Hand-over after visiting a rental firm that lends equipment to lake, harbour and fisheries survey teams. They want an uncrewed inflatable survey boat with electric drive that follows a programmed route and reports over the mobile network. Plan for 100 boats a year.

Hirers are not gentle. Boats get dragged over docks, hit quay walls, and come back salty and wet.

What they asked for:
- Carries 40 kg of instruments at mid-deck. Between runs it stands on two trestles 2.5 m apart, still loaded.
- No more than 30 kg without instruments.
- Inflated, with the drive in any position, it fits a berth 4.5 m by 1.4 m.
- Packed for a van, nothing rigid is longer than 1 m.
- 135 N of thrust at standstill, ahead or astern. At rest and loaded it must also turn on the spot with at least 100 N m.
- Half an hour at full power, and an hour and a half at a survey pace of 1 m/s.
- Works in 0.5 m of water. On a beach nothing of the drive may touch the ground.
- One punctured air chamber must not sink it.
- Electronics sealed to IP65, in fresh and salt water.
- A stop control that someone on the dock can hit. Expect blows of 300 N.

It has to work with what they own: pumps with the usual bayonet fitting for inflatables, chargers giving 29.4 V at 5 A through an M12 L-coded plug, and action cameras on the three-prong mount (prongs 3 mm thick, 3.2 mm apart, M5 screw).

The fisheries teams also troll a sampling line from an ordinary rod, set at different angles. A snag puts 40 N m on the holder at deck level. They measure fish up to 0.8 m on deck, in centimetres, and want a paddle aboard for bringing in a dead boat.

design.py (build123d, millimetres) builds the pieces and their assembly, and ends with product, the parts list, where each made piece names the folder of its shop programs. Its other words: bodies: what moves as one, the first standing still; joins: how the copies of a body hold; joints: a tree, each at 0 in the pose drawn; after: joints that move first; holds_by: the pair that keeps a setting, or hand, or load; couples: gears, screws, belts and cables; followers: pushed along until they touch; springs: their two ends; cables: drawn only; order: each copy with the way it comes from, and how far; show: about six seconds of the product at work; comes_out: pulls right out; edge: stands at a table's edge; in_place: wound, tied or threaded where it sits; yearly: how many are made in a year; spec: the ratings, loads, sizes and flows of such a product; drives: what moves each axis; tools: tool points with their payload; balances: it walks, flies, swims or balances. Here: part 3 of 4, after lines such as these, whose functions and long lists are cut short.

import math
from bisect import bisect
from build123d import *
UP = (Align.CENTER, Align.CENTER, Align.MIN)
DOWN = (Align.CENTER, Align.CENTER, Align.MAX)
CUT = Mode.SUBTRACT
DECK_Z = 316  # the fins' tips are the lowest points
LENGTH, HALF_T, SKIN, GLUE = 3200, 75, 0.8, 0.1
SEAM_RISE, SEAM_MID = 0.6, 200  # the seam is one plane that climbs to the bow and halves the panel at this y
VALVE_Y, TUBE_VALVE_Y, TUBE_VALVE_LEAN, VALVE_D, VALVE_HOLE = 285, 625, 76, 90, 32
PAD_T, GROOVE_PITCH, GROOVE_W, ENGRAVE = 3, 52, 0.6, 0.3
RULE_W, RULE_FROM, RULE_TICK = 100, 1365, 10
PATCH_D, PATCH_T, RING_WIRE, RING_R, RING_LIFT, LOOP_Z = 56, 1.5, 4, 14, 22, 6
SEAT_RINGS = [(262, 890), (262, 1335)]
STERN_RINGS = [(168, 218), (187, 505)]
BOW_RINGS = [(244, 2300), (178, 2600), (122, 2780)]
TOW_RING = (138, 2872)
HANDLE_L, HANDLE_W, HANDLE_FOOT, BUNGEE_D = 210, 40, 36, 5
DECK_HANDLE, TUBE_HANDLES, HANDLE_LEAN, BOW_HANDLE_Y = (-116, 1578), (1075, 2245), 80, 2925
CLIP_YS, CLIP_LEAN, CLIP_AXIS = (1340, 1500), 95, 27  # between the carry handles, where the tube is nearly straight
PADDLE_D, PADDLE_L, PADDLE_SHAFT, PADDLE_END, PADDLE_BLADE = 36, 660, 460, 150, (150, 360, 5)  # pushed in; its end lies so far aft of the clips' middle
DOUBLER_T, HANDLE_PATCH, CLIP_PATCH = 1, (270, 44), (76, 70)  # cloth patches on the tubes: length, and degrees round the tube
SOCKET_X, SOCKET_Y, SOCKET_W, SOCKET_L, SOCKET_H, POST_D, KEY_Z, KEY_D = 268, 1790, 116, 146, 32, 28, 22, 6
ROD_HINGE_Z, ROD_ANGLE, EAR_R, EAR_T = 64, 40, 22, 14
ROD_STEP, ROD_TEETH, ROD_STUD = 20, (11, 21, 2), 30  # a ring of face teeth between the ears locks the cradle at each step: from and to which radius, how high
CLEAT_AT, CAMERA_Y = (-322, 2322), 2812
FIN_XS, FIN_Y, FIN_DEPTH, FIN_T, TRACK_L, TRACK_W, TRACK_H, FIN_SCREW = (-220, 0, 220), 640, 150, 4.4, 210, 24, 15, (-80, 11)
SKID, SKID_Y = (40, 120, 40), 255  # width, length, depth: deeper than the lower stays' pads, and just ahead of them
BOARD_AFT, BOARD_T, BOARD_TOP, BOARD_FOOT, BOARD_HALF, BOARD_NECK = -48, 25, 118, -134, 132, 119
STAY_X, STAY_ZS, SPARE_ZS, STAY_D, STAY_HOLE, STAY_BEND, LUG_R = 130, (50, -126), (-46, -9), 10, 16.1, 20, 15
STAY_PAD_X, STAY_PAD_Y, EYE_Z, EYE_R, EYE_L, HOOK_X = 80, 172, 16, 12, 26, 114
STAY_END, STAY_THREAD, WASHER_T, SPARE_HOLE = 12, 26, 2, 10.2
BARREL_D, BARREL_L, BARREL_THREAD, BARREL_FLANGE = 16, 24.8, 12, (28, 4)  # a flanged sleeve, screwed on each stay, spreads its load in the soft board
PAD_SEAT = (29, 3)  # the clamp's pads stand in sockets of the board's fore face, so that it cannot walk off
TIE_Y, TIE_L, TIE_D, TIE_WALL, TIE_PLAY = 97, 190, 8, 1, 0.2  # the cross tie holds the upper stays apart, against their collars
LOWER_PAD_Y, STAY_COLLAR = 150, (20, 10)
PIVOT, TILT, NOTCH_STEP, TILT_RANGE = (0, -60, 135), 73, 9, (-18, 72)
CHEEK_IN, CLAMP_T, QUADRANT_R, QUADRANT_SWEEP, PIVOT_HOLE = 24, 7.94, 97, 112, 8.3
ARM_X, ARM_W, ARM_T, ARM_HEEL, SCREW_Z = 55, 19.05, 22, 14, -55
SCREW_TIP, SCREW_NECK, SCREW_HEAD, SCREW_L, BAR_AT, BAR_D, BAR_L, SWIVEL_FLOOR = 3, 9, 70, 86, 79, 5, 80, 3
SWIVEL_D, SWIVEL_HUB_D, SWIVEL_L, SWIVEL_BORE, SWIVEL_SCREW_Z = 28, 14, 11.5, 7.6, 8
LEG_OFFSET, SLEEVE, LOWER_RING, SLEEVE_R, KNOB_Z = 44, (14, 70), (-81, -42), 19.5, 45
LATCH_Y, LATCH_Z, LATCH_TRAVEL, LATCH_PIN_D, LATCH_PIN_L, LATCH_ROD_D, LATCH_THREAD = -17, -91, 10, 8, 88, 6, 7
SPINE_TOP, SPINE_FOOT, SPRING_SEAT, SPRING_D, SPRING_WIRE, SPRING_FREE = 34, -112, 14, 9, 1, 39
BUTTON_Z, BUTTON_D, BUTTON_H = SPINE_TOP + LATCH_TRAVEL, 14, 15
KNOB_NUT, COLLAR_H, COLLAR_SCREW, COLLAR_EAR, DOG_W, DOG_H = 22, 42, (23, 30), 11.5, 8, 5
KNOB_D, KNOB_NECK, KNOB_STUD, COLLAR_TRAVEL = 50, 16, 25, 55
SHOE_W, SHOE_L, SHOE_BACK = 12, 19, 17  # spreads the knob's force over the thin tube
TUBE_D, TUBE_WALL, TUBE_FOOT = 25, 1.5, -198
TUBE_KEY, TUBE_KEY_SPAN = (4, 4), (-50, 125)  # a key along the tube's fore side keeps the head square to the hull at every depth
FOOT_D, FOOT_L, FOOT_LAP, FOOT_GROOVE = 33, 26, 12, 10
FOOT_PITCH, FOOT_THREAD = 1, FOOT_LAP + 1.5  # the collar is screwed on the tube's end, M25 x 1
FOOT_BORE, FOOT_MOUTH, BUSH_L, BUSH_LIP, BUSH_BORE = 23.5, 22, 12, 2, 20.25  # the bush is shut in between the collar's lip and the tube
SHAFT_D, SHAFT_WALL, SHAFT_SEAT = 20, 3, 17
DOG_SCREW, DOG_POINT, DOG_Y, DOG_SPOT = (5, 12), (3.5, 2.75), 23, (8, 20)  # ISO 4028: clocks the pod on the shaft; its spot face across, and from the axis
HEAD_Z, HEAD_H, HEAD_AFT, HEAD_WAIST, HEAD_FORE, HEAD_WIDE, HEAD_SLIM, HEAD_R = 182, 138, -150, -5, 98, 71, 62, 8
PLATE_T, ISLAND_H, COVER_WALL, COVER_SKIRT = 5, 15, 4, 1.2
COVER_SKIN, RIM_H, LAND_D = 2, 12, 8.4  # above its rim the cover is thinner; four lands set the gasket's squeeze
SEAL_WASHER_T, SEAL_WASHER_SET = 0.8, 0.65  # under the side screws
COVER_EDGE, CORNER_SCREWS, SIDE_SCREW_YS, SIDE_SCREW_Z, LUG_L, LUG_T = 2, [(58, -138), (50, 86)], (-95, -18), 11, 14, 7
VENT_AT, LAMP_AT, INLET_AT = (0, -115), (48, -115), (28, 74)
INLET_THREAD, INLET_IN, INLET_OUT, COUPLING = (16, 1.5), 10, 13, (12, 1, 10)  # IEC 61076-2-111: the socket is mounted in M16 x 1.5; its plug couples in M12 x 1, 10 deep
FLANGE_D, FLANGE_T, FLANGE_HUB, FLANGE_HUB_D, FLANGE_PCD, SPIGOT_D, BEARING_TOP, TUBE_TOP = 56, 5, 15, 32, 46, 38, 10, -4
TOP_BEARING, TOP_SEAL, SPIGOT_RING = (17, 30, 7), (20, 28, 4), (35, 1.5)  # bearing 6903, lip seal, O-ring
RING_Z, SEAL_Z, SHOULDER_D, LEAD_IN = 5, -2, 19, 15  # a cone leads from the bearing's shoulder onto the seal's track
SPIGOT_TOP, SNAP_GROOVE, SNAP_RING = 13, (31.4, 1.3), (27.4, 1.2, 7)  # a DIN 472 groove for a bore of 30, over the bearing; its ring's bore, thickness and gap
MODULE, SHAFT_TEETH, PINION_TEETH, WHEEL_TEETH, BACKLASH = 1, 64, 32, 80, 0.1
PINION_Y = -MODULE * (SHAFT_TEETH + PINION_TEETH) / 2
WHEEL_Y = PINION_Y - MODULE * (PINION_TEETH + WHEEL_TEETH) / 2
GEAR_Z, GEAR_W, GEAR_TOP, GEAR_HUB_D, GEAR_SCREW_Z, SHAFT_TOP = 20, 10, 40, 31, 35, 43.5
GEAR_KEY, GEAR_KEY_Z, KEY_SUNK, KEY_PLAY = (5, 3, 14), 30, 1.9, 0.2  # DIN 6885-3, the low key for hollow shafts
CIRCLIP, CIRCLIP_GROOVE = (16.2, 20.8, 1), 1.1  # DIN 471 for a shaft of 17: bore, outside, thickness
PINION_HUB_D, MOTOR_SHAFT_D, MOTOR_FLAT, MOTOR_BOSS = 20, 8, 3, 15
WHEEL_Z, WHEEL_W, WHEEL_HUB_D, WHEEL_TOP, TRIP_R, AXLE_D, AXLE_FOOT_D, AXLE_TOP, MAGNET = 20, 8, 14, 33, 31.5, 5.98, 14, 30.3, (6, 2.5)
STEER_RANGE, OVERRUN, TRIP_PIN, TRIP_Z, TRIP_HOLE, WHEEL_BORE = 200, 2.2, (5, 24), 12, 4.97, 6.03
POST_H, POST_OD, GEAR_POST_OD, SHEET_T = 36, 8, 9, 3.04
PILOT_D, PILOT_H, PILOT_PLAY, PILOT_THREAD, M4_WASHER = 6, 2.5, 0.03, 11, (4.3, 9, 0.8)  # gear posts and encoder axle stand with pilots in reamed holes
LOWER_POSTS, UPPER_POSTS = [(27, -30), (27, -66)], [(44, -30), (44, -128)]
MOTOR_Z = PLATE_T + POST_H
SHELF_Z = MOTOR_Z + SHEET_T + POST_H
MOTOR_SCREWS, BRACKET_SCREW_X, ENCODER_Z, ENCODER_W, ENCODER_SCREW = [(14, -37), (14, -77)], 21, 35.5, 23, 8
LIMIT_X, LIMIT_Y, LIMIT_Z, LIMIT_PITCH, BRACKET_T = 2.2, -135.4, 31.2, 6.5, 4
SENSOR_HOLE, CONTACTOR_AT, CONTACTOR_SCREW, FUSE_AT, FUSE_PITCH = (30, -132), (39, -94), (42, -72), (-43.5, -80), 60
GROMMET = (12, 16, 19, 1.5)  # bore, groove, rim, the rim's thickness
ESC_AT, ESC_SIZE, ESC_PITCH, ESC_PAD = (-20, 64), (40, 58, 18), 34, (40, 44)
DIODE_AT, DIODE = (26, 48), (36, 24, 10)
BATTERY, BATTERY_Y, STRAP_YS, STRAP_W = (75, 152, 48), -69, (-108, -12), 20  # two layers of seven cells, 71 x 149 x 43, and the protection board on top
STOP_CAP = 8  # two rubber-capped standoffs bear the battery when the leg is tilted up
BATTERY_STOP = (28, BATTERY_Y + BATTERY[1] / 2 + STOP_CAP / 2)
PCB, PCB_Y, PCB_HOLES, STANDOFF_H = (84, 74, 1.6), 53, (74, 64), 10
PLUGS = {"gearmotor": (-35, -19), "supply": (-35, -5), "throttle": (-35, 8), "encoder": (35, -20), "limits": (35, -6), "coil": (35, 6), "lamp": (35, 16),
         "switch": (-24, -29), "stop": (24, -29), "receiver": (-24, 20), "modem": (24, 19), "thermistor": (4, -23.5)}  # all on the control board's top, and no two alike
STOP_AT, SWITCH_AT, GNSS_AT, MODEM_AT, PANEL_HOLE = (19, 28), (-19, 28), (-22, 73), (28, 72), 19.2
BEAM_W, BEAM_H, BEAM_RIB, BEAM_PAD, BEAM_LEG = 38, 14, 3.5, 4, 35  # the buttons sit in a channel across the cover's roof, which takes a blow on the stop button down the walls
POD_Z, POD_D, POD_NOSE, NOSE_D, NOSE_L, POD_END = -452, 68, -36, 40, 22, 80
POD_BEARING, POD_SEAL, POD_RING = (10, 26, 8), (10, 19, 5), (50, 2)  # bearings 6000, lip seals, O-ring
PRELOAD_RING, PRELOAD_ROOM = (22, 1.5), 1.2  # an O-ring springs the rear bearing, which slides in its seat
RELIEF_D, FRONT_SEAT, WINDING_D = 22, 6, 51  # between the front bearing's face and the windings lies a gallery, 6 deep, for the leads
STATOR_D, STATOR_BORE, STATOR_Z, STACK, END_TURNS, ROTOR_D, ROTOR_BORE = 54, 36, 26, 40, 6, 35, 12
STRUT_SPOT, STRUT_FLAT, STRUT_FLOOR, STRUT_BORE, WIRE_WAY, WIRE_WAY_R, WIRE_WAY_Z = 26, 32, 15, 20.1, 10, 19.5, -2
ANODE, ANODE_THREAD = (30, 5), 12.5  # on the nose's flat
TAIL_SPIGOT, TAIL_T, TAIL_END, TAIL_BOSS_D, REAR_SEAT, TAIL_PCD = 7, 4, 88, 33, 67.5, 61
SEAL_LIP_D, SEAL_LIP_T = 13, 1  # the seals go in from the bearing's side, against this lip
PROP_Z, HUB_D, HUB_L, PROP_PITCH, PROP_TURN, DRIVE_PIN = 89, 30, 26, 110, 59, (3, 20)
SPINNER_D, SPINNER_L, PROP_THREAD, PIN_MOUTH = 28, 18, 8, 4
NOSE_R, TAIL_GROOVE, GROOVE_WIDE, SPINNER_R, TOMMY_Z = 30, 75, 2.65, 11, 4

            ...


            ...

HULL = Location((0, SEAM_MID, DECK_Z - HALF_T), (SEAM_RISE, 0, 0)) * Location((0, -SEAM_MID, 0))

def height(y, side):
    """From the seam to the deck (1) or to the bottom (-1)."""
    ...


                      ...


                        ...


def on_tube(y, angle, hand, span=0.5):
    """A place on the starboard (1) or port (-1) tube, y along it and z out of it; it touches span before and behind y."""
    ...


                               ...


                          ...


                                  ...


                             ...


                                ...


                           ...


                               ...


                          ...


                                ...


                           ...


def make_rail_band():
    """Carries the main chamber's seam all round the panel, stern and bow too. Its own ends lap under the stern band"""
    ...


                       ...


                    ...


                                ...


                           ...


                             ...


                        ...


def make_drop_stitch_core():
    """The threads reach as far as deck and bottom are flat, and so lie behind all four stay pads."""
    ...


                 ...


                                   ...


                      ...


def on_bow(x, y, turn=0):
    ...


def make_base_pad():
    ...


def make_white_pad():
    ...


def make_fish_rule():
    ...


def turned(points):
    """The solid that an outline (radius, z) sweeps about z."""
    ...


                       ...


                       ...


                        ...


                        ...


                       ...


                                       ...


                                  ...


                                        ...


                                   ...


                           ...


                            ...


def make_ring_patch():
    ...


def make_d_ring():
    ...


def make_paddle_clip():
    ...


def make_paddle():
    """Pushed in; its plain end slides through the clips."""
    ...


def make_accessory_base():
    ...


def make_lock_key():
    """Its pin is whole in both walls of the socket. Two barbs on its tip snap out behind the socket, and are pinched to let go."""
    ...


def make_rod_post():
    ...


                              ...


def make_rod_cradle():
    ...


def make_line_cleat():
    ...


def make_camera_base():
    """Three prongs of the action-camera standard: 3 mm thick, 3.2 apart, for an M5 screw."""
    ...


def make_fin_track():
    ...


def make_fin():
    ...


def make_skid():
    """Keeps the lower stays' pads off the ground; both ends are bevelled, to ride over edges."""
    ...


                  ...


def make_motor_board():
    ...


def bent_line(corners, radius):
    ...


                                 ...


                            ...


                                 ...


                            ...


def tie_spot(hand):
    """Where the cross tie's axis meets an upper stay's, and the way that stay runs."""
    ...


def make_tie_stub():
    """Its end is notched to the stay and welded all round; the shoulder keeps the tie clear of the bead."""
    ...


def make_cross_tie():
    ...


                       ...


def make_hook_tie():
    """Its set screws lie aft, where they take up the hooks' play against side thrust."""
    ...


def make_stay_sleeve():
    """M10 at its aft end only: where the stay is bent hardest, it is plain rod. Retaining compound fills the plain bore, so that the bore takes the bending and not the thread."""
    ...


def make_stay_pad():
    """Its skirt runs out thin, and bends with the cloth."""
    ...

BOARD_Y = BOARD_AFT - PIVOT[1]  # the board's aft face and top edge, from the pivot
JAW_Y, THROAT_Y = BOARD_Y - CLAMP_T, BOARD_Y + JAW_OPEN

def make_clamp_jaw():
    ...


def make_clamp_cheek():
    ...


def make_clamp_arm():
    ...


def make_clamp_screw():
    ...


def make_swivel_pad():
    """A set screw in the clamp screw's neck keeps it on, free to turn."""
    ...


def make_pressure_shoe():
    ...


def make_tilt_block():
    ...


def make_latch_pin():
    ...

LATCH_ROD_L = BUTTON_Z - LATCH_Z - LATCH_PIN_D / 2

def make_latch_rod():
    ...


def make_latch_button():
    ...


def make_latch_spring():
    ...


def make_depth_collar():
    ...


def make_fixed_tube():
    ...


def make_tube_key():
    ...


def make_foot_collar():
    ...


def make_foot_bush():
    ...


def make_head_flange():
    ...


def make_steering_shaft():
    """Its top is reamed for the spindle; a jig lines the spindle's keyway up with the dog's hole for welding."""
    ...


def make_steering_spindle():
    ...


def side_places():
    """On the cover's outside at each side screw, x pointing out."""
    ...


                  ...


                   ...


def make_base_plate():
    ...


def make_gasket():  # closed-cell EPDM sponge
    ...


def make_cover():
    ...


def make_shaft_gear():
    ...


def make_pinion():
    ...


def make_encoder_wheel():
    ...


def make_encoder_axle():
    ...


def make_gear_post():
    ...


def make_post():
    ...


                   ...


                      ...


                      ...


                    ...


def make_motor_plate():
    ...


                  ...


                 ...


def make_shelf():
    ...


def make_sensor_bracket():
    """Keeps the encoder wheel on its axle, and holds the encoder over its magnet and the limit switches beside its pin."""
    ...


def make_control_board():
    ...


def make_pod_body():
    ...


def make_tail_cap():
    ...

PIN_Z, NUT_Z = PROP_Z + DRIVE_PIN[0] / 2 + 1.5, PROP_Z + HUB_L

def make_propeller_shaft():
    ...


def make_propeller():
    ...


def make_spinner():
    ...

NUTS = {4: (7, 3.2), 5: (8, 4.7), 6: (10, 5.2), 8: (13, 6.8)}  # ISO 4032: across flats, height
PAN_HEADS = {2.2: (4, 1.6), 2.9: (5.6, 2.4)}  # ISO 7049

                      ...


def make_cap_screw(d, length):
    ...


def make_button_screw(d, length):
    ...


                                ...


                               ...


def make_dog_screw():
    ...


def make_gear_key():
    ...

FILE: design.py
def make_circlip():
    bore, outside, thick = CIRCLIP
    with BuildPart() as clip:
        with BuildSketch():
            Circle(outside / 2)
            with Locations((0, bore / 2 + 1.9)):
                SlotOverall(9.6, 3.8)
                with GridLocations(5.4, 0, 2, 1):
                    Circle(0.85, mode=CUT)
                Rectangle(1.6, 6, mode=CUT)
            Circle(bore / 2, mode=CUT)
        extrude(amount=thick)
    return clip.part


def make_snap_ring():
    """Flat wire without lugs, so that it clears the gear's sleeve."""
    bore, thick, gap = SNAP_RING
    with BuildPart() as clip:
        with BuildSketch():
            Circle(SNAP_GROOVE[0] / 2)
            Circle(bore / 2, mode=CUT)
            Rectangle(gap, bore, align=(Align.CENTER, Align.MIN), mode=CUT)
        extrude(amount=thick)
    return clip.part


def make_anode():
    r, thick = ANODE[0] / 2, ANODE[1]
    return turned([(2.75, 0), (r, 0), (r, 1.5), (r - 4, thick), (5.6, thick), (2.75, thick - 2.85)])


def make_tapping_screw(d, length):
    head, high = PAN_HEADS[d]
    blank = turned([*shank(d, length), (d / 2, 0), (head / 2, 0), (head / 2, 0.6 * high), (0.3 * head, high), (0, high)])
    with BuildPart() as screw:
        add(blank)
        with Locations((0, 0, high)), PolarLocations(0, 2, angular_range=180):
            Box(head / 2, 0.5, high / 2, align=DOWN, mode=CUT)
    return screw.part


def hex_nut(d, across, high):
    with BuildPart() as nut:
        with BuildSketch():
            RegularPolygon(hex_radius(across), 6)
            Circle(d / 2, mode=CUT)
        extrude(amount=high)
    return nut.part


def make_nut(d): return hex_nut(d, *NUTS[d])
def make_panel_nut(): return hex_nut(19, 22, 3)


def make_lock_nut(d):
    (across, high), top = NUTS[d], {4: 5, 8: 9.2}[d]  # ISO 10511
    nut, collar = make_nut(d), turned([(d / 2, high), (0.47 * across, high), (0.4 * across, top), (d / 2, top)])
    with BuildPart() as lock:
        add([nut, collar])
    return lock.part


def make_dome_nut():
    nut = hex_nut(STAY_D, 16, 8)  # DIN 1587
    with BuildPart() as dome:
        with Locations((0, 0, 8)):
            Cylinder(7.6, 12, align=UP)
        fillet(dome.edges().sort_by(Axis.Z)[-1], 7.4)
        add(nut)
        Cylinder(STAY_D / 2, 12, align=UP, mode=CUT)
    return dome.part


def make_stay_collar():
    blank = ring(STAY_D + 0.04, *STAY_COLLAR)  # DIN 705
    with BuildPart() as collar:
        add(blank)
        with Locations(Location((0, 0, STAY_COLLAR[1] / 2), (0, 90, 0))):
            Cylinder(3, STAY_COLLAR[0], align=UP, mode=CUT)  # M6
    return collar.part


def make_grommet():
    bore, groove, rim, lip = GROMMET
    return turned([(bore / 2, -lip), (groove / 2 - 0.4, -lip), (groove / 2 + 0.5, -0.3), (groove / 2 + 0.5, 0), (groove / 2, 0), (groove / 2, SHEET_T), (rim / 2, SHEET_T), (rim / 2, SHEET_T + lip), (bore / 2, SHEET_T + lip)])


def ring(bore, outside, wide, z=0): return turned([(bore / 2, z), (outside / 2, z), (outside / 2, z + wide), (bore / 2, z + wide)])
def make_washer(): return ring(10.5, 20, WASHER_T)
def make_post_washer(): return ring(*M4_WASHER)
def make_sealing_washer(): return ring(3, 6, SEAL_WASHER_T)
def make_stop_cap(): return turned([(2, 0), (STOP_CAP / 2, 0), (STOP_CAP / 2, STOP_CAP), (0, STOP_CAP), (0, STANDOFF_H - SHEET_T), (2, STANDOFF_H - SHEET_T)])
def make_insert(): return ring(4, 5, 6, -6)
def make_standoff(): return ring(3, 4.2, STANDOFF_H)
def make_dowel(d, length): return turned([(0, 0), (0.4 * d, 0), (d / 2, 0.1 * d), (d / 2, length - 0.1 * d), (0.4 * d, length), (0, length)])
def make_magnet(): return turned([(0, 0), (MAGNET[0] / 2, 0), (MAGNET[0] / 2, MAGNET[1]), (0, MAGNET[1])])  # magnetised across its diameter
def make_inner_ring(bore, outside, wide): return ring(bore, bore + 0.32 * (outside - bore), wide)
def make_outer_ring(bore, outside, wide): return ring(bore + 0.35 * (outside - bore), outside, wide)


def make_lip_seal(bore, outside, wide):
    r, rim = bore / 2, outside / 2 + 0.08  # its rubber coat is oversize
    return turned([(r + 1, 0), (rim, 0), (rim, wide), (rim - 1, wide), (rim - 1, 1.2), (r + 2, 1.2), (r + 1.2, wide - 0.5), (r + 0.3, wide - 0.5), (r - 0.1, wide - 1.3)])


def make_o_ring(bore, cord):
    with BuildPart() as seal:
        Torus((bore + cord) / 2, cord / 2)
    return seal.part


def make_star_knob(d, stud, neck, across):
    """Its stud points to -z from the neck's end."""
    lobe, thick = 0.17 * across, 0.34 * across
    with BuildPart() as knob:
        with BuildSketch(Plane.XY.offset(neck)) as star:
            Circle(across / 2 - lobe * 0.8)
            with PolarLocations(across / 2 - lobe, 5):
                Circle(lobe)
            fillet(star.vertices(), lobe * 0.7)
        extrude(amount=thick)
        chamfer(knob.edges().group_by(Axis.Z)[-1], 1.5)
        Cylinder(1.15 * d, neck, align=UP)
        Cylinder(d / 2, stud, align=DOWN)
    return knob.part


def block(wide, long, high, corner=2, holes=(), d=0):
    with BuildPart() as unit:
        with BuildSketch():
            RectangleRounded(wide, long, corner)
            if holes:
                with Locations(*holes):
                    Circle(d / 2, mode=CUT)
        extrude(amount=high)
    return unit.part


def motor_holes(): return [(x, y - PINION_Y) for x, y in both(MOTOR_SCREWS)]


def make_gearmotor():
    """Worm gearmotor of size 5840, about its output shaft"""
    with BuildPart() as motor:
        with Locations((0, -9, 0)):
            Box(40, 58, 34, align=UP)
        fillet(motor.edges().filter_by(Axis.Z), 5)
        with Locations(Location((0, -38, 17), (90, 0, 0))):
            Cylinder(15.5, 56, align=UP)
        Cylinder(MOTOR_BOSS / 2, 3, align=DOWN)
        with Locations((0, 0, -3)):
            Cylinder(MOTOR_SHAFT_D / 2 + 0.05, 23, align=UP, mode=CUT)
        with Locations(*motor_holes()):
            Cylinder(2, 9, align=UP, mode=CUT)
    return motor.part


def make_gearmotor_shaft():
    with BuildPart() as shaft:
        with Locations((0, 0, 19.9)):
            Cylinder(MOTOR_SHAFT_D / 2, 37.9, align=DOWN)  # 15 stand out of the boss
        with Locations((MOTOR_FLAT, 0, -4)):
            Box(4, 10, 30, align=(Align.MIN, Align.CENTER, Align.MAX), mode=CUT)
    return shaft.part


def make_encoder():
    board = block(ENCODER_W, ENCODER_W, 1.2, 1, [(x, y - WHEEL_Y) for x, y in encoder_screws()], 2.4)
    with BuildPart() as module:
        add(board)
        Box(4, 5, 1.6, align=DOWN)  # the chip faces the magnet
        with Locations(Location((6, -6, 1.2), (0, 0, -45))):
            Box(4, 8, 3, align=UP)
    return module.part


def make_limit_switch():
    """About the middle of its two holes; the lever lies on its +x side, and the leads leave its -y end."""
    with BuildPart() as switch:
        with Locations((1.3, 0, 0)):
            Box(6.5, 12.8, 5.8, align=UP)
        with Locations((0, LIMIT_PITCH / 2), (0, -LIMIT_PITCH / 2)):
            Hole(1.15)
    return switch.part


def make_switch_lever():
    with BuildPart() as lever:
        with BuildSketch(Plane.XY.offset(1.4)):
            Polygon((4.57, -5), (4.87, -5), (8.1, 5.6), (7.8, 5.6), align=None)
        extrude(amount=3)
    return lever.part


def make_contactor():
    tab = (CONTACTOR_SCREW[0] - CONTACTOR_AT[0], CONTACTOR_SCREW[1] - CONTACTOR_AT[1])
    case = block(28, 28, 24)
    with BuildPart() as relay:
        add(case)
        with Locations((tab[0], tab[1] - 3)):
            Box(12, 18, 2, align=UP)
        with Locations(tab):
            Hole(2.25)
    return relay.part


def make_fuse_block():
    foot = block(21, FUSE_PITCH + 12, 2, 4, [(0, FUSE_PITCH / 2), (0, -FUSE_PITCH / 2)], 4.5)
    with BuildPart() as holder:
        add(foot)
        Box(21, FUSE_PITCH - 12, 20, align=UP)
    return holder.part


def make_speed_controller(): return block(*ESC_SIZE, 3, [(0, ESC_PITCH / 2), (0, -ESC_PITCH / 2)], 3.4)
def make_battery(): return block(*BATTERY, 5)
def make_charge_diode(): return block(*DIODE)
def make_gnss(): return block(36, 36, 10)
def make_modem(): return block(26, 40, 9)


def make_battery_strap():
    with BuildPart() as strap:
        with BuildSketch(Plane.XZ):
            with Locations((0, (BATTERY[2] + SHEET_T) / 2)):
                RectangleRounded(BATTERY[0] + 3, BATTERY[2] + SHEET_T + 3, 1.5)
                Rectangle(BATTERY[0], BATTERY[2] + SHEET_T, mode=CUT)
        extrude(amount=STRAP_W / 2, both=True)
    return strap.part


def make_stop_button(): return turned([(0, -26), (8, -26), (8, -14), (9.5, -14), (9.5, 0), (12, 0), (12, 3), (8, 3), (8, 9), (15, 9), (15, 14), (11, 18), (0, 19)])
def make_main_switch(): return turned([(0, -26), (8, -26), (8, -14), (9.5, -14), (9.5, 0), (11, 0), (11, 1), (9, 2), (7.5, 2), (7.5, 3), (0, 3)])
def make_vent(): return turned([(1, -5), (2.5, -5), (2.5, 0), (4, 0), (4, 2), (3, 2.5), (0, 2.5), (0, 1.5), (1, 1.5)])
def make_lamp(): return turned([(0, -12), (3, -12), (3, 0), (4.5, 0), (4.5, 1.5), (2, 3), (0, 3.5)])


def make_inlet():
    """Its hexagon holds an O-ring against the plate; the insert with its contacts stands inside the coupling thread."""
    r, bore, floor = INLET_THREAD[0] / 2, COUPLING[0] / 2, INLET_OUT - COUPLING[2]
    body = turned([(0, -INLET_IN), (r, -INLET_IN), (r, 0), (r - 0.5, 0), (r - 0.5, INLET_OUT), (bore, INLET_OUT), (bore, floor), (4.1, floor), (4.1, INLET_OUT - 1), (0, INLET_OUT - 1)])
    with BuildPart() as socket:
        add(body)
        with BuildSketch():
            RegularPolygon(hex_radius(19), 6)
        extrude(amount=floor)
    return socket.part


def make_socket_cap():
    r, long = COUPLING[0] / 2, COUPLING[2] - 2
    return turned([(0, 0), (4.3, 0), (4.3, -long), (r, -long), (r, 0), (r + 1.5, 0), (r + 1.5, 2.5), (r + 1, 3), (0, 3)])


def make_stator():
    r, bore, end = STATOR_D / 2, STATOR_BORE / 2, STACK + END_TURNS
    return turned([(bore, 0), (bore + 0.5, -END_TURNS + 1), (bore + 2, -END_TURNS), (r - 4, -END_TURNS), (r - 2.5, -END_TURNS + 1), (r - 2.5, 0), (r, 0),
                   (r, STACK), (r - 2.5, STACK), (r - 2.5, end - 1), (r - 4, end), (bore + 2, end), (bore + 0.5, end - 1), (bore, STACK)])


def make_rotor(): return ring(ROTOR_BORE, ROTOR_D, STACK)


# ================================================================ places
FLIP, HANDS = Rot(180, 0, 0), (1, -1)
TO_STARBOARD, TO_PORT, TO_BOW, TO_STERN = Rot(0, 90, 0), Rot(0, -90, 0), Rot(-90, 0, 0), Rot(90, 0, 0)  # where a piece's z points
DECK = Pos(0, 0, DECK_Z)
CLAMP = DECK * Pos(*PIVOT)
TILTED = CLAMP * Rot(-TILT, 0, 0)
LEG = TILTED * Pos(0, -LEG_OFFSET, 0)
HEAD = LEG * Pos(0, 0, HEAD_Z)
PINION = HEAD * Pos(0, PINION_Y, 0) * Rot(0, 0, 180 / PINION_TEETH)
WHEEL = HEAD * Pos(0, WHEEL_Y, 0)
POD = LEG * Pos(0, 0, POD_Z) * TO_STERN
PROP = POD * Rot(0, 0, PROP_TURN)
COLLAR = LEG * Pos(0, 0, SLEEVE[1])
FOOT = LEG * Pos(0, 0, TUBE_FOOT + FOOT_LAP - FOOT_L)
ROD = on_flat(SOCKET_X, SOCKET_Y) * Pos(0, 0, ROD_HINGE_Z)
DECK_VALVE = HULL * Location((0, VALVE_Y, height(VALVE_Y, 1) + GLUE), (-SEAM_RISE, 0, 0))
TUBE_VALVES = [HULL * on_tube(TUBE_VALVE_Y, TUBE_VALVE_LEAN, hand) * Pos(0, 0, -GLUE) for hand in HANDS]
TUBE_GRIPS = [HULL * on_tube(y, HANDLE_LEAN, hand, HANDLE_L / 2 - HANDLE_FOOT) * Pos(0, 0, DOUBLER_T + 2 * GLUE) for y in TUBE_HANDLES for hand in HANDS]
PADDLE_REST = HULL * on_tube(sum(CLIP_YS) / 2, CLIP_LEAN, 1, (CLIP_YS[1] - CLIP_YS[0]) / 2) * Pos(0, 0, DOUBLER_T + 2 * GLUE)  # both clips share its axis
CLIPS = [PADDLE_REST * Pos(0, y - sum(CLIP_YS) / 2, 0) for y in CLIP_YS]
SOCKETS = [on_flat(hand * SOCKET_X, SOCKET_Y, 90 - 90 * hand) for hand in HANDS]

PATCHES = ([on_flat(x, y, math.copysign(90, x)) for x, y in both(SEAT_RINGS + STERN_RINGS)] + [on_bow(x, y, math.copysign(90, x)) for x, y in both(BOW_RINGS)] + [on_bow(*TOW_RING)])
RINGS = [patch * Location((0, 0, LOOP_Z), (RING_LIFT, 0, 0)) for patch in PATCHES]
FINS = [under_flat(x, FIN_Y) for x in FIN_XS]
STAY_HOLES = [(x, DECK_Z + z) for x, z in stay_holes()]
STAY_COLLARS = [DECK * Pos(hand * (STAY_PAD_X - EYE_L / 2 - STAY_COLLAR[1] / 2), STAY_PAD_Y, EYE_Z) * TO_PORT * Pos(0, 0, -STAY_COLLAR[1] / 2) for hand in HANDS]  # set screws up
TIE_STUBS = [DECK * Location(Plane(origin=at, x_dir=(0, run.Y, run.Z), z_dir=(-hand, 0, 0))) for hand, (at, run) in zip(HANDS, map(tie_spot, HANDS))]
CROSS_TIE = DECK * Pos(0, TIE_Y, tie_spot(1)[0].Z) * TO_STARBOARD
HOOK_TIE = DECK * Pos(0, LOWER_PAD_Y, -2 * HALF_T - EYE_Z) * TO_STARBOARD
STAY_SCREWS = [place * Pos(STAY_COLLAR[0] / 2, 0, STAY_COLLAR[1] / 2) * TO_STARBOARD for place in STAY_COLLARS] + [HOOK_TIE * Pos(*at) * TO_STERN for at in hook_tie_screws()]
SWIVELS = [CLAMP * Pos(hand * ARM_X, BOARD_Y + BOARD_T - PAD_SEAT[1], SCREW_Z) * TO_BOW * Rot(0, 0, 90 - 90 * hand) for hand in HANDS]  # set screws outboard
NOSE = POD * Pos(0, 0, POD_NOSE) * FLIP
LIMITS = [HEAD * Pos(LIMIT_X, LIMIT_Y, LIMIT_Z), HEAD * Pos(-LIMIT_X, LIMIT_Y, MOTOR_Z - BRACKET_T) * Rot(0, 180, 0)]
SIDES = [HEAD * place * Pos(0, 0, SIDE_SCREW_Z) * TO_STARBOARD for place in side_places()]
PLATE_TOP, SHELF_TOP, PCB_Z, CEILING = MOTOR_Z + SHEET_T, SHELF_Z + SHEET_T, SHELF_Z + STANDOFF_H, HEAD_H - COVER_SKIN


def down(spots, z): return [HEAD * Pos(x, y, z) for x, y in spots]  # screws driven down the shaft
def up(spots, z): return [place * FLIP for place in down(spots, z)]
def round_about(pcd, first=0): return [(pcd / 2 * cos(first + a), pcd / 2 * sin(first + a)) for a in range(0, 360, 90)]


if __name__ == "__main__":
    ring_patch, d_ring, tube_valve, tube_handle, paddle_clip = make_ring_patch(), make_d_ring(), make_tube_valve(), make_tube_handle(), make_paddle_clip()
    accessory_base, fin_track, fin, fin_screw, m4_lock_nut, stay_pad = make_accessory_base(), make_fin_track(), make_fin(), make_cap_screw(4, 30), make_lock_nut(4), make_stay_pad()
    washer, stay_collar, dome_nut, clamp_screw, swivel_pad, tommy_bar = make_washer(), make_stay_collar(), make_dome_nut(), make_clamp_screw(), make_swivel_pad(), make_dowel(BAR_D, BAR_L)
    clamp_cheek, clamp_arm, switch_lever, sealing_washer, stop_cap = make_clamp_cheek(), make_clamp_arm(), make_switch_lever(), make_sealing_washer(), make_stop_cap()
    pad_screw, pinion_screw, stay_screw, stay_sleeve, gear_post, post_washer = make_set_screw(3, 4), make_set_screw(5, 6), make_set_screw(6, 5), make_stay_sleeve(), make_gear_post(), make_post_washer()
    post, insert, standoff, panel_nut, strap, limit_switch, pod_seal = make_post(), make_insert(), make_standoff(), make_panel_nut(), make_battery_strap(), make_limit_switch(), make_lip_seal(*POD_SEAL)
    sunk_m4, cap_m4, button_m4 = make_sunk_screw(4, 12), make_cap_screw(4, 12), make_button_screw(4, 10)
    side_m3, board_m3, long_m3, cap_m3 = make_button_screw(3, 12), make_button_screw(3, 6), make_cap_screw(3, 25), make_cap_screw(3, 12)
    bracket_screw, encoder_screw, switch_screw = make_tapping_screw(2.9, 9.5), make_tapping_screw(2.2, 6.5), make_tapping_screw(2.2, 9.5)
    lock_key, tie_stub, skid = make_lock_key(), make_tie_stub(), make_skid()
    assembly = Compound(children=[
        HULL * make_bottom_skin(),  # Bottom skin-1
        HULL * make_drop_stitch_core(),  # Drop-stitch core-1
        HULL * make_deck_skin(),  # Deck skin-1
        HULL * make_rail_band(),  # Rail band-1
        HULL * make_tube_top_starboard(),  # Tube top starboard-1
        HULL * make_tube_top_port(),  # Tube top port-1
        HULL * make_tube_bottom_starboard(),  # Tube bottom starboard-1
        HULL * make_tube_bottom_port(),  # Tube bottom port-1
        HULL * make_tube_tape_starboard(),  # Tube tape starboard-1
        HULL * make_tube_tape_port(),  # Tube tape port-1
        HULL * make_aft_seal_starboard(),  # Aft seal starboard-1
        HULL * make_aft_seal_port(),  # Aft seal port-1
        HULL * make_fore_seal_starboard(),  # Fore seal starboard-1
        HULL * make_fore_seal_port(),  # Fore seal port-1
        HULL * make_stern_band(),  # Stern band-1
        HULL * make_bow_cap(),  # Bow cap-1
        HULL * make_rail_tape_starboard(),  # Rail tape starboard-1
        HULL * make_rail_tape_port(),  # Rail tape port-1
        HULL * make_strake_starboard(),  # Strake starboard-1
        HULL * make_strake_port(),  # Strake port-1
        DECK_VALVE * make_deck_valve(),  # Deck valve-1
        *[place * tube_valve for place in TUBE_VALVES],  # Tube valve
        on_flat(0, 0) * make_base_pad(),  # Base pad-1
        on_flat(0, 0, lift=PAD_T) * make_white_pad(),  # White pad-1
        on_flat(0, RULE_FROM, lift=PAD_T) * make_fish_rule(),  # Fish rule-1
        *[place * ring_patch for place in PATCHES],  # Ring patch
        *[place * d_ring for place in RINGS],  # D-ring
        on_flat(*DECK_HANDLE) * make_deck_handle(),  # Deck handle-1
        HULL * make_aft_handle_patch_starboard(),  # Aft handle patch starboard-1
        HULL * make_aft_handle_patch_port(),  # Aft handle patch port-1
        HULL * make_fore_handle_patch_starboard(),  # Fore handle patch starboard-1
        HULL * make_fore_handle_patch_port(),  # Fore handle patch port-1
        HULL * make_aft_clip_patch(),  # Aft clip patch-1
        HULL * make_fore_clip_patch(),  # Fore clip patch-1
        *[place * tube_handle for place in TUBE_GRIPS],  # Tube handle
        on_bow(0, BOW_HANDLE_Y, 90) * make_bow_handle(),  # Bow handle-1
        *[place * paddle_clip for place in CLIPS],  # Paddle clip
        PADDLE_REST * Pos(0, -PADDLE_END, CLIP_AXIS) * TO_BOW * make_paddle(),  # Paddle-1
        *[place * accessory_base for place in SOCKETS],  # Accessory base
        *[place * Pos(0, 0, KEY_Z) * lock_key for place in SOCKETS],  # Lock key
        SOCKETS[0] * make_rod_post(),  # Rod post-1
        ROD * Rot(ROD_ANGLE, 0, 0) * make_rod_cradle(),  # Rod cradle-1
        ROD * Rot(ROD_ANGLE, 0, 0) * Pos(EAR_T - NUTS[6][1], 0, 0) * TO_STARBOARD * Rot(0, 0, 90) * make_nut(6),  # Cradle nut-1
        ROD * Pos(-EAR_T, 0, 0) * TO_PORT * make_star_knob(6, ROD_STUD, 8, 32),  # Cradle knob-1
        on_bow(*CLEAT_AT) * Pos(0, 0, GLUE) * make_line_cleat(),  # Line cleat-1
        on_bow(0, CAMERA_Y) * Pos(0, 0, GLUE) * make_camera_base(),  # Camera base-1
        *[place * fin_track for place in FINS],  # Fin track
        *[place * fin for place in FINS],  # Fin
        *[place * Pos(TRACK_W / 2, *FIN_SCREW) * TO_STARBOARD * fin_screw for place in FINS],  # Fin screw
        *[place * Pos(-TRACK_W / 2, *FIN_SCREW) * TO_PORT * m4_lock_nut for place in FINS],  # Fin nut
        *[under_flat(hand * STAY_PAD_X, SKID_Y) * skid for hand in HANDS],  # Skid

        *[on(hand * STAY_PAD_X, y) * stay_pad for on, y in ((on_flat, STAY_PAD_Y), (under_flat, LOWER_PAD_Y)) for hand in HANDS],  # Stay pad
        DECK * make_upper_stay_starboard(),  # Upper stay starboard-1
        DECK * make_upper_stay_port(),  # Upper stay port-1
        DECK * make_lower_stay_starboard(),  # Lower stay starboard-1
        DECK * make_lower_stay_port(),  # Lower stay port-1
        DECK * Pos(0, BOARD_AFT, 0) * TO_STERN * make_motor_board(),  # Motor board-1
        *[Pos(x, BOARD_AFT + BOARD_T, z) * TO_BOW * stay_sleeve for x, z in STAY_HOLES],  # Stay sleeve
        *[place * stay_collar for place in STAY_COLLARS],  # Stay collar
        *[place * tie_stub for place in TIE_STUBS],  # Tie stub
        CROSS_TIE * make_cross_tie(),  # Cross tie-1
        HOOK_TIE * make_hook_tie(),  # Hook tie-1
        *[place * stay_screw for place in STAY_SCREWS],  # Stay screw
        *[Pos(x, BOARD_AFT, z) * TO_STERN * washer for x, z in STAY_HOLES],  # Stay washer
        *[Pos(x, BOARD_AFT - WASHER_T, z) * TO_STERN * dome_nut for x, z in STAY_HOLES],  # Dome nut

        CLAMP * Pos(0, BOARD_Y, 0) * TO_STERN * make_clamp_jaw(),  # Clamp jaw-1
        *[CLAMP * Location(Plane.YZ.offset(x)) * clamp_cheek for x in (CHEEK_IN, -CHEEK_IN - CLAMP_T)],  # Clamp cheek
        *[CLAMP * Location(Plane.YZ.offset(hand * ARM_X - ARM_W / 2)) * clamp_arm for hand in HANDS],  # Clamp arm
        *[place * Pos(0, 0, SWIVEL_FLOOR) * clamp_screw for place in SWIVELS],  # Clamp screw
        *[place * swivel_pad for place in SWIVELS],  # Swivel pad
        *[place * Pos(SWIVEL_HUB_D / 2, 0, SWIVEL_SCREW_Z) * TO_STARBOARD * pad_screw for place in SWIVELS],  # Pad screw
        *[place * Pos(-BAR_L / 2, 0, SWIVEL_FLOOR + BAR_AT) * TO_STARBOARD * tommy_bar for place in SWIVELS],  # Tommy bar
        CLAMP * Pos(ARM_X + ARM_W / 2, 0, 0) * TO_STARBOARD * make_cap_screw(8, 140),  # Pivot bolt-1
        CLAMP * Pos(-ARM_X - ARM_W / 2, 0, 0) * TO_PORT * make_lock_nut(8),  # Pivot nut-1
        TILTED * make_tilt_block(),  # Tilt block-1
        TILTED * Pos(0, LATCH_Y, LATCH_Z) * TO_STARBOARD * make_latch_pin(),  # Latch pin-1
        TILTED * Pos(0, LATCH_Y, LATCH_Z + LATCH_PIN_D / 2) * make_latch_rod(),  # Latch rod-1
        TILTED * Pos(0, LATCH_Y, SPRING_SEAT) * make_latch_spring(),  # Latch spring-1
        TILTED * Pos(0, LATCH_Y, BUTTON_Z) * make_latch_button(),  # Latch button-1
        LEG * Pos(0, -KNOB_NUT - 0.2, KNOB_Z) * TO_STERN * Rot(0, 0, 90) * make_nut(8),  # Knob nut-1
        LEG * Pos(0, 0, KNOB_Z - SHOE_L / 2) * make_pressure_shoe(),  # Pressure shoe-1
        LEG * Pos(0, -SHOE_BACK - KNOB_STUD, KNOB_Z) * TO_STERN * make_star_knob(8, KNOB_STUD, KNOB_NECK, KNOB_D),  # Depth knob-1
        COLLAR * make_depth_collar(),  # Depth collar-1
        COLLAR * Pos(COLLAR_EAR, *COLLAR_SCREW) * TO_STARBOARD * make_cap_screw(5, 25),  # Collar screw-1
        COLLAR * Pos(3 - COLLAR_EAR, *COLLAR_SCREW) * TO_PORT * make_nut(5),  # Collar nut-1

        LEG * Pos(0, 0, TUBE_FOOT) * make_fixed_tube(),  # Fixed tube-1
        LEG * Pos(0, (TUBE_D + TUBE_KEY[1]) / 2, TUBE_KEY_SPAN[0]) * make_tube_key(),  # Tube key-1
        FOOT * make_foot_collar(),  # Foot collar-1
        FOOT * Pos(0, 0, BUSH_LIP) * make_foot_bush(),  # Foot bush-1
        HEAD * make_head_flange(),  # Head flange-1
        HEAD * Pos(0, 0, SEAL_Z + TOP_SEAL[2]) * FLIP * make_lip_seal(*TOP_SEAL),  # Head seal-1
        HEAD * Pos(0, 0, BEARING_TOP - TOP_BEARING[2]) * make_outer_ring(*TOP_BEARING),  # Top bearing outer-1
        HEAD * Pos(0, 0, BEARING_TOP - TOP_BEARING[2]) * make_inner_ring(*TOP_BEARING),  # Top bearing inner-1
        HEAD * Pos(0, 0, BEARING_TOP) * make_snap_ring(),  # Snap ring-1
        HEAD * Pos(0, 0, RING_Z) * make_o_ring(*SPIGOT_RING),  # Spigot O-ring-1
        HEAD * make_base_plate(),  # Base plate-1
        *[place * cap_m4 for place in up(round_about(FLANGE_PCD), -FLANGE_T)],  # Flange screw
        *[place * sunk_m4 for place in up(sunk_screws(), 0)],  # Plate screw
        HEAD * Pos(*VENT_AT) * FLIP * make_vent(),  # Vent-1
        HEAD * Pos(*LAMP_AT) * FLIP * make_lamp(),  # Status lamp-1
        HEAD * Pos(*INLET_AT) * FLIP * make_inlet(),  # Charging socket-1
        HEAD * Pos(*INLET_AT, -INLET_OUT) * FLIP * make_socket_cap(),  # Socket cap-1
        *[place * gear_post for place in down(both(LOWER_POSTS), PLATE_T)],  # Gear post
        *[place * post_washer for place in down(both(LOWER_POSTS), PLATE_TOP)],  # Post washer
        *[place * post for place in down(both(UPPER_POSTS), PLATE_TOP)],  # Post
        *[place * button_m4 for place in up(both(MOTOR_SCREWS + UPPER_POSTS), MOTOR_Z) + down(both(LOWER_POSTS), PLATE_TOP + M4_WASHER[2]) + down(both(UPPER_POSTS), SHELF_TOP)],  # Frame screw
        HEAD * make_steering_shaft(),  # Steering shaft-1
        HEAD * make_steering_spindle(),  # Steering spindle-1
        HEAD * make_shaft_gear(),  # Shaft gear-1
        HEAD * Pos(SHAFT_SEAT / 2 - KEY_SUNK, 0, GEAR_KEY_Z) * make_gear_key(),  # Gear key-1
        HEAD * Pos(0, 0, GEAR_TOP) * make_circlip(),  # Circlip-1
        PINION * make_pinion(),  # Pinion-1
        PINION * Pos(MOTOR_FLAT + 6, 0, GEAR_SCREW_Z) * TO_STARBOARD * pinion_screw,  # Pinion screw-1
        PINION * Pos(0, PINION_HUB_D / 2, GEAR_SCREW_Z) * TO_BOW * pinion_screw,  # Pinion screw-2
        HEAD * Pos(0, PINION_Y, PLATE_TOP) * make_gearmotor(),  # Steering gearmotor-1
        PINION * Pos(0, 0, PLATE_TOP) * make_gearmotor_shaft(),  # Gearmotor shaft-1
        WHEEL * make_encoder_axle(),  # Encoder axle-1
        WHEEL * make_encoder_wheel(),  # Encoder wheel-1
        WHEEL * Pos(0, 0, WHEEL_TOP - MAGNET[1]) * make_magnet(),  # Encoder magnet-1
        WHEEL * Pos(0, TRIP_R, TRIP_Z) * make_dowel(*TRIP_PIN),  # Trip pin-1
        HEAD * Pos(0, 0, MOTOR_Z) * make_motor_plate(),  # Motor plate-1
        HEAD * Pos(*SENSOR_HOLE, MOTOR_Z) * make_grommet(),  # Grommet-1
        HEAD * make_sensor_bracket(),  # Sensor bracket-1
        *[place * bracket_screw for place in down(bracket_screws(), PLATE_TOP)],  # Bracket screw
        WHEEL * Pos(0, 0, ENCODER_Z) * make_encoder(),  # Encoder-1
        *[place * encoder_screw for place in down(encoder_screws(), ENCODER_Z + 1.2)],  # Encoder screw
        *[place * limit_switch for place in LIMITS],  # Limit switch
        *[place * switch_lever for place in LIMITS],  # Switch lever
        *[place * switch_screw for place in up(limit_screws(), LIMIT_Z)],  # Switch screw
        HEAD * Pos(*CONTACTOR_AT, PLATE_TOP) * make_contactor(),  # Contactor-1
        HEAD * Pos(*FUSE_AT, PLATE_TOP) * make_fuse_block(),  # Fuse block-1
        *[place * cap_m4 for place in down(foot_screws(), PLATE_TOP + 2)],  # Foot plate screw
        *[place * m4_lock_nut for place in up(foot_screws(), MOTOR_Z)],  # Foot plate nut
        HEAD * Pos(*ESC_AT, ISLAND_H) * make_speed_controller(),  # Speed controller-1
        *[place * long_m3 for place in down(esc_screws(), ISLAND_H + ESC_SIZE[2])],  # Controller screw
        HEAD * Pos(*DIODE_AT, PLATE_T) * make_charge_diode(),  # Charge diode-1
        HEAD * Pos(0, 0, SHELF_Z) * make_shelf(),  # Shelf-1
        *[place * standoff for place in down(standoffs(), SHELF_Z)],  # Standoff
        *[place * stop_cap for place in down(both([BATTERY_STOP]), SHELF_TOP)],  # Stop cap
        HEAD * Pos(0, PCB_Y, PCB_Z) * make_control_board(),  # Control board-1
        *[place * board_m3 for place in down(pcb_screws(), PCB_Z + PCB[2])],  # Board screw
        HEAD * Pos(0, BATTERY_Y, SHELF_TOP) * make_battery(),  # Battery-1
        *[HEAD * Pos(0, y, SHELF_Z) * strap for y in STRAP_YS],  # Battery strap
        HEAD * Pos(0, 0, PLATE_T) * make_gasket(),  # Gasket-1
        HEAD * make_cover(),  # Cover-1
        *[place * insert for place in up(both(CORNER_SCREWS), PLATE_T)],  # Cover insert
        *[place * sealing_washer for place in SIDES],  # Sealing washer
        *[place * Pos(0, 0, SEAL_WASHER_SET) * side_m3 for place in SIDES],  # Side screw
        HEAD * Pos(*STOP_AT, HEAD_H) * make_stop_button(),  # Stop button-1
        HEAD * Pos(*SWITCH_AT, HEAD_H) * make_main_switch(),  # Main switch-1
        *[place * panel_nut for place in up([STOP_AT, SWITCH_AT], HEAD_H - BEAM_PAD)],  # Panel nut
        HEAD * Pos(*GNSS_AT, CEILING) * FLIP * make_gnss(),  # Satellite receiver-1
        HEAD * Pos(*MODEM_AT, CEILING) * FLIP * make_modem(),  # Modem-1

        POD * make_pod_body(),  # Pod body-1
        POD * Pos(SHAFT_D / 2 - DOG_POINT[1] + DOG_SCREW[1], DOG_Y, 0) * TO_STARBOARD * make_dog_screw(),  # Dog screw-1
        NOSE * make_anode(),  # Anode-1
        NOSE * Pos(0, 0, ANODE[1]) * make_sunk_screw(5, 16),  # Anode screw-1
        POD * Pos(0, 0, STATOR_Z) * make_stator(),  # Propeller stator-1
        POD * Pos(0, 0, STATOR_Z) * make_rotor(),  # Propeller rotor-1
        POD * Pos(0, 0, FRONT_SEAT) * make_outer_ring(*POD_BEARING),  # Front bearing outer-1
        POD * Pos(0, 0, FRONT_SEAT) * make_inner_ring(*POD_BEARING),  # Front bearing inner-1
        POD * Pos(0, 0, REAR_SEAT) * make_outer_ring(*POD_BEARING),  # Rear bearing outer-1
        POD * Pos(0, 0, REAR_SEAT) * make_inner_ring(*POD_BEARING),  # Rear bearing inner-1
        POD * Pos(0, 0, REAR_SEAT + POD_BEARING[2] + PRELOAD_ROOM / 2) * make_o_ring(*PRELOAD_RING),  # Preload O-ring-1
        POD * make_tail_cap(),  # Tail cap-1
        POD * Pos(0, 0, TAIL_GROOVE + GROOVE_WIDE / 2) * make_o_ring(*POD_RING),  # Tail O-ring-1
        *[POD * Pos(0, 0, TAIL_END - SEAL_LIP_T - k * POD_SEAL[2]) * pod_seal for k in (2, 1)],  # Shaft seal
        *[POD * Pos(x, y, POD_END + TAIL_T) * cap_m3 for x, y in round_about(TAIL_PCD, 45)],  # Tail screw
        PROP * make_propeller_shaft(),  # Propeller shaft-1
        PROP * Pos(-DRIVE_PIN[1] / 2, 0, PIN_Z) * TO_STARBOARD * make_dowel(*DRIVE_PIN),  # Drive pin-1
        PROP * Pos(0, 0, PROP_Z) * make_propeller(),  # Propeller-1
        PROP * Pos(0, 0, NUT_Z) * make_spinner(),  # Spinner-1
    ])


# ================================================================ product
def spot(place, *xyz): return [round(v, 3) for v in (place * Pos(*xyz)).position]
def way(place, *xyz): return [round(v, 5) for v in (place * Pos(*xyz)).position - place.position]
def copies(name, first, last=None): return [f"{name}-{k}" for k in (range(1, first + 1) if last is None else range(first, last + 1))]
def ones(*names): return [f"{name}-1" for name in names]
def thread(male, d, pitch, start, end): return {"male": male, "d": d, "pitch": pitch, "from": list(start), "to": list(end)}
def made(name, material, finish, **more): return {name: {"folder": name.lower().replace(" ", "_"), "material": material, "finish": finish, **more}}
def unit(bought, material, finish, grams, **more): return {"bought": bought, "material": material, "finish": finish, "grams": grams, **more}
def put(names, direction, travel): return {"put": [names] if isinstance(names, str) else names, "from": list(direction), "travel": travel}
def group(name, first, *steps): return {"group": name, "steps": [{"put": [first]}, *steps]}


def cable(d, finish, place, corners, bodies=("leg", "leg")):
    """Straight runs between corners, with bends of over three diameters; the last corner and the end lie on the second body."""
    edges = bent_line(corners, 3.1 * d)
    marks = [(edges[0] @ 0, edges[0] % 0)] + [(edge @ 1, edge % 1) for edge in edges]
    return {"d": d, "finish": finish, "through": [[bodies[k >= len(marks) - 3], spot(place, *at), way(place, *heading)] for k, (at, heading) in enumerate(marks)]}


def bungee(first, second, over=0):
    """Shock cord from one D-ring to another; over lifts it where it crosses its fellow."""
    a, b = (Vector(spot(RINGS[k], 0, 5 + RING_R, 0)) for k in (first, second))
    return cable(BUNGEE_D, "#f0764a rubber", Location(), [a, (a + b) / 2 + (0, 0, over), b] if over else [a, b], ("hull", "hull"))


def sleeve(first, second, long, start=RING_WIRE, finish="black rubber"):
    """The sleeve over a shock cord's crimp, from start to long past the first D-ring."""
    a, b = (Vector(spot(RINGS[k], 0, 5 + RING_R, 0)) for k in (first, second))
    return cable(BUNGEE_D + 4, finish, Location(), [a + (b - a).normalized() * run for run in (start, long)], ("hull", "hull"))


def plug(name, aside=0):
    """Where a lead meets its socket on the control board."""
    x, y = PLUGS[name]
    return x, PCB_Y + y + aside, PCB_Z + PCB[2]


def hung(name, lane, z, aside=0):
    """Up out of its socket, over the board's edge to x = lane, and down to z."""
    x, y, top = plug(name, aside)
    return [(x, y, top), (x, y, top + 16), (lane, y, top + 16), (lane, y, z)]


def looped(end, start, lane, turn, high, low, dip=0):
    """From x = start out to a lane beside the battery, aft to y = turn, back lower down, and into its socket; dip takes it under the cover's channel."""
    x, y, _ = end
    knee = [(lane, y - 20, high - dip)] if dip else []
    return [(start, y, high), (lane, y, high), *knee, (lane, turn, high - dip), (lane, turn, low - dip), (lane, y, low), (x, y, low), end]


def thermistor_lead():
    """Up out of its socket, and aft into the pack's fore face."""
    x, y, top = plug("thermistor")
    return [(x, y, top), (x, y, top + 16), (x, BATTERY_Y + BATTERY[1] / 2, top + 16)]


def phase(x, v):
    """One of three wires side by side: from the speed controller, down the hollow shaft, to the stator."""
    top, turn = 62 + v, POD_Z - HEAD_Z - WIRE_WAY_R + v
    return [(x - 6, 42 + v, ISLAND_H + ESC_SIZE[2]), (x - 6, 42 + v, top), (x, -v, top), (x, -v - WIRE_WAY_Z, turn), (x, END_TURNS - STATOR_Z, turn)]


TEAL, CORAL, BLACK, BLACK_PAINT, STEEL = "#18b0d8 plastic", "#f08262 plastic", "#1c1c1e plastic", "#1c1c1e paint", "stainless steel"
RED_WIRE, BLACK_WIRE, GREY_WIRE = "red rubber", "black rubber", "grey rubber"
S316, ALU = "stainless steel 316", "aluminium 6061-T6"
VALVE, RING_UNIT = "Halkey-Roberts inflation valve with cap, 1 bar", "stainless D-ring on a PVC patch"
LIMIT_SWITCH = "sealed subminiature micro switch with hinge lever and side leads, 30 V 1 A"
SIDE_NAMES, LEVERS = ("starboard", "port"), ("starboard lever", "port lever")
DOUBLERS = [f"{end} handle patch {side}" for end in ("Aft", "Fore") for side in SIDE_NAMES] + ["Aft clip patch", "Fore clip patch"]
TIP_SEALS = [f"{end} seal {side}" for side in SIDE_NAMES for end in ("Aft", "Fore")]
GEARMOTOR, PROP_MOTOR = "DC motor with worm gear 5840, 24 V 20 W, 24 rpm, 3 N m", "frameless brushless motor 54 x 40, 24 V 350 W, 1500 rpm, 2.2 N m"
UPWARD, DOWNWARD, STARBOARD, PORT, AHEAD, ASTERN = (0, 0, 1), (0, 0, -1), (1, 0, 0), (-1, 0, 0), (0, 1, 0), (0, -1, 0)
UP_LEG, DOWN_LEG, LEG_AFT, LEG_FORE = way(LEG, 0, 0, 1), way(LEG, 0, 0, -1), way(LEG, 0, -1, 0), way(LEG, 0, 1, 0)
LEAD_Z = SHELF_Z - 4.5  # the signal leads run under the shelf

product = {
    "name": "Inflatable survey boat with a steered electric outboard",
    "yearly": 100,
    "balances": True,
    "edge": [0, -1, -120],  # the leg is lowered afloat, in water that is deeper than the fins
    "pieces": {
        # Deck and bottom are the outer plies of a double-layer board, laminated flat on the core's woven faces. All the cloth is limp, and is drawn as the air rounds it.
        **made("Bottom skin", "fabric", TEAL), **made("Deck skin", "fabric", TEAL), **made("Stern band", "fabric", TEAL), **made("Bow cap", "fabric", "#4a5560 plastic"),
        **made("Tube top starboard", "fabric", CORAL), **made("Tube top port", "fabric", CORAL),
        **made("Tube bottom starboard", "fabric", CORAL), **made("Tube bottom port", "fabric", CORAL),
        **made("Base pad", "foam", "#1f6480 plastic"), **made("White pad", "foam", "#d8dadd plastic"), **made("Fish rule", "foam", "#169fc0 plastic"),
        **made("Accessory base", "ASA", "#38424e plastic"), **made("Lock key", "PA12", "white plastic"),
        **made("Rod post", "PA12", BLACK), **made("Rod cradle", "PA12", BLACK),
        **made("Fin", "PA6-GF30", BLACK), **made("Stay sleeve", S316, STEEL, threads=[thread(False, STAY_D, 1.5, (0, 0, -BARREL_L), (0, 0, BARREL_THREAD - BARREL_L))]),
        **made("Upper stay starboard", S316, STEEL), **made("Upper stay port", S316, STEEL), **made("Lower stay starboard", S316, STEEL), **made("Lower stay port", S316, STEEL),
        **made("Tie stub", S316, STEEL), **made("Cross tie", S316, STEEL),
        **made("Hook tie", S316, STEEL, threads=[thread(False, 6, 1, (0, y, z), (0, -STAY_D / 2, z)) for _, y, z in hook_tie_screws()]),
        **made("Motor board", "HDPE", "#8c9aab plastic"),
        **made("Clamp jaw", ALU, BLACK_PAINT), **made("Clamp cheek", ALU, BLACK_PAINT),
        **made("Clamp arm", ALU, BLACK_PAINT, threads=[thread(False, 10, 1.5, (THROAT_Y, SCREW_Z, ARM_W / 2), (THROAT_Y + ARM_T, SCREW_Z, ARM_W / 2))]),
        **made("Clamp screw", S316, STEEL, threads=[thread(True, 10, 1.5, (0, 0, SCREW_NECK), (0, 0, SCREW_HEAD - 3.15))]),
        **made("Swivel pad", ALU, "black anodised aluminium"), **made("Tilt block", "PA12", BLACK), **made("Pressure shoe", ALU, "aluminium"),
        **made("Latch pin", S316, STEEL, threads=[thread(False, 5, 0.8, (-LATCH_PIN_D / 2, 0, 0), (LATCH_PIN_D / 2, 0, 0))]),

        **made("Latch rod", S316, STEEL, threads=[thread(True, 5, 0.8, (0, 0, 0), (0, 0, -LATCH_THREAD)), thread(True, 5, 0.8, (0, 0, LATCH_ROD_L), (0, 0, LATCH_ROD_L + LATCH_THREAD))]),
        **made("Latch button", ALU, "black anodised aluminium", threads=[thread(False, 5, 0.8, (0, 0, 0), (0, 0, 9))]),
        **made("Latch spring", "stainless steel 304", STEEL), **made("Depth collar", "PA12", BLACK),
        **made("Fixed tube", S316, STEEL, threads=[thread(True, TUBE_D, FOOT_PITCH, (0, 0, 0), (0, 0, FOOT_THREAD))]), **made("Tube key", S316, STEEL),
        **made("Foot collar", S316, STEEL, threads=[thread(False, TUBE_D, FOOT_PITCH, (0, 0, FOOT_L), (0, 0, FOOT_L - FOOT_THREAD))]),
        **made("Foot bush", "acetal (POM)", BLACK), **made("Head flange", S316, STEEL), **made("Steering shaft", S316, STEEL), **made("Gear post", ALU, "aluminium"),
        **made("Steering spindle", S316, STEEL), **made("Base plate", ALU, "#a4a6aa anodised aluminium"), **made("Post", ALU, "aluminium"), **made("Encoder axle", "stainless steel 303", STEEL),
        **made("Shaft gear", "aluminium 7075-T6", "dark grey anodised aluminium"), **made("Pinion", "stainless steel 303", STEEL), **made("Encoder wheel", "aluminium 7075-T6", "dark grey anodised aluminium"),
        **made("Motor plate", "aluminium 5052-H32", "aluminium"), **made("Shelf", "aluminium 5052-H32", "aluminium"), **made("Sensor bracket", "PA12", "white plastic"),
        **made("Control board", "FR4", "green"), **made("Gasket", "foam", "black rubber"), **made("Cover", "PA12", "#ff9a30 paint"),
        **made("Pod body", ALU, BLACK_PAINT), **made("Tail cap", ALU, BLACK_PAINT),
        **made("Propeller shaft", S316, STEEL, threads=[thread(True, 8, 1.25, (0, 0, NUT_Z), (0, 0, NUT_Z + PROP_THREAD))]),
        **made("Propeller", "PA6-GF30", "#b4c6d6 plastic"), **made("Spinner", ALU, "aluminium", threads=[thread(False, 8, 1.25, (0, 0, 0), (0, 0, PROP_THREAD + 1.5))]),

        "Drop-stitch core": unit("drop-stitch spacer fabric 150 mm, cut to outline", "fabric", "white plastic", 2250),
        "Rail band": unit("PVC rail band 64 x 0.8, cut to length", "fabric", TEAL, 400),
        **{f"Tube tape {side}": unit(f"PVC seam tape 56 x 0.6, cut to length, inner, {side}", "fabric", CORAL, 100) for side in SIDE_NAMES},
        **{f"Rail tape {side}": unit(f"PVC seam tape 56 x 0.6, cut to length, outer, {side}", "fabric", BLACK, 120) for side in SIDE_NAMES},
        **{name: unit("PVC seam tape 150 x 0.6, cut to length and folded, " + name.lower(), "fabric", CORAL, 20) for name in TIP_SEALS},
        **{name: unit("PVC cloth patch, " + name.lower(), "fabric", TEAL, 20 if "handle" in name else 7) for name in DOUBLERS},
        # What is bonded to the cloth is a boat fitting of PVC, like the cloth's coat
        "Stay pad": unit("PVC motor-mount pad 72 with an eye for 10 mm stays", "PVC", "#30343a plastic", 36), "Fin track": unit("PVC slide-in fin base 210", "PVC", BLACK, 100),
        "Paddle clip": unit("PVC paddle holder 36 for tubes", "PVC", BLACK, 50), "Line cleat": unit("PVC rope guide 88 x 70", "PVC", BLACK, 76),
        "Camera base": unit("PVC deck base 84 for action cameras", "PVC", BLACK, 36),
        "Skid": unit("PVC plate 40 mm thick, sawn to 40 x 120 with bevelled ends", "PVC", BLACK, 205),
        "Paddle": unit("telescopic paddle 660 to 1050, aluminium shaft 36 with a plain end", "ABS", BLACK, 600),
        "Strake starboard": unit("rubbing strake profile 44 x 6, cut to length, starboard", "TPU", "black rubber", 750),
        "Strake port": unit("rubbing strake profile 44 x 6, cut to length, port", "TPU", "black rubber", 750),
        "Deck valve": unit(VALVE + ", flat base", "PVC", "#30343a plastic", 65), "Tube valve": unit(VALVE + ", curved base", "PVC", "#30343a plastic", 65),
        "Ring patch": unit(RING_UNIT, "PVC", TEAL, 7), "D-ring": unit(RING_UNIT, S316, STEEL, 8),
        "Deck handle": unit("webbing carry handle 210, low", "PVC", BLACK, 45), "Tube handle": unit("webbing carry handle 210 for tubes", "PVC", BLACK, 50),
        "Bow handle": unit("padded carry handle 210", "PVC", BLACK, 70),
        "Stay collar": unit("set collar DIN 705 A 10, stainless", S316, STEEL, 17, threads=[thread(False, 6, 1, (STAY_D / 2, 0, STAY_COLLAR[1] / 2), (STAY_COLLAR[0] / 2, 0, STAY_COLLAR[1] / 2))]),
        "Trip pin": unit("grooved pin ISO 8740 5 x 24, stainless", S316, STEEL, 4), "Grommet": unit("push-in cable grommet 12, for a hole of 16 in 3 mm sheet", "rubber EPDM", "black rubber", 1),
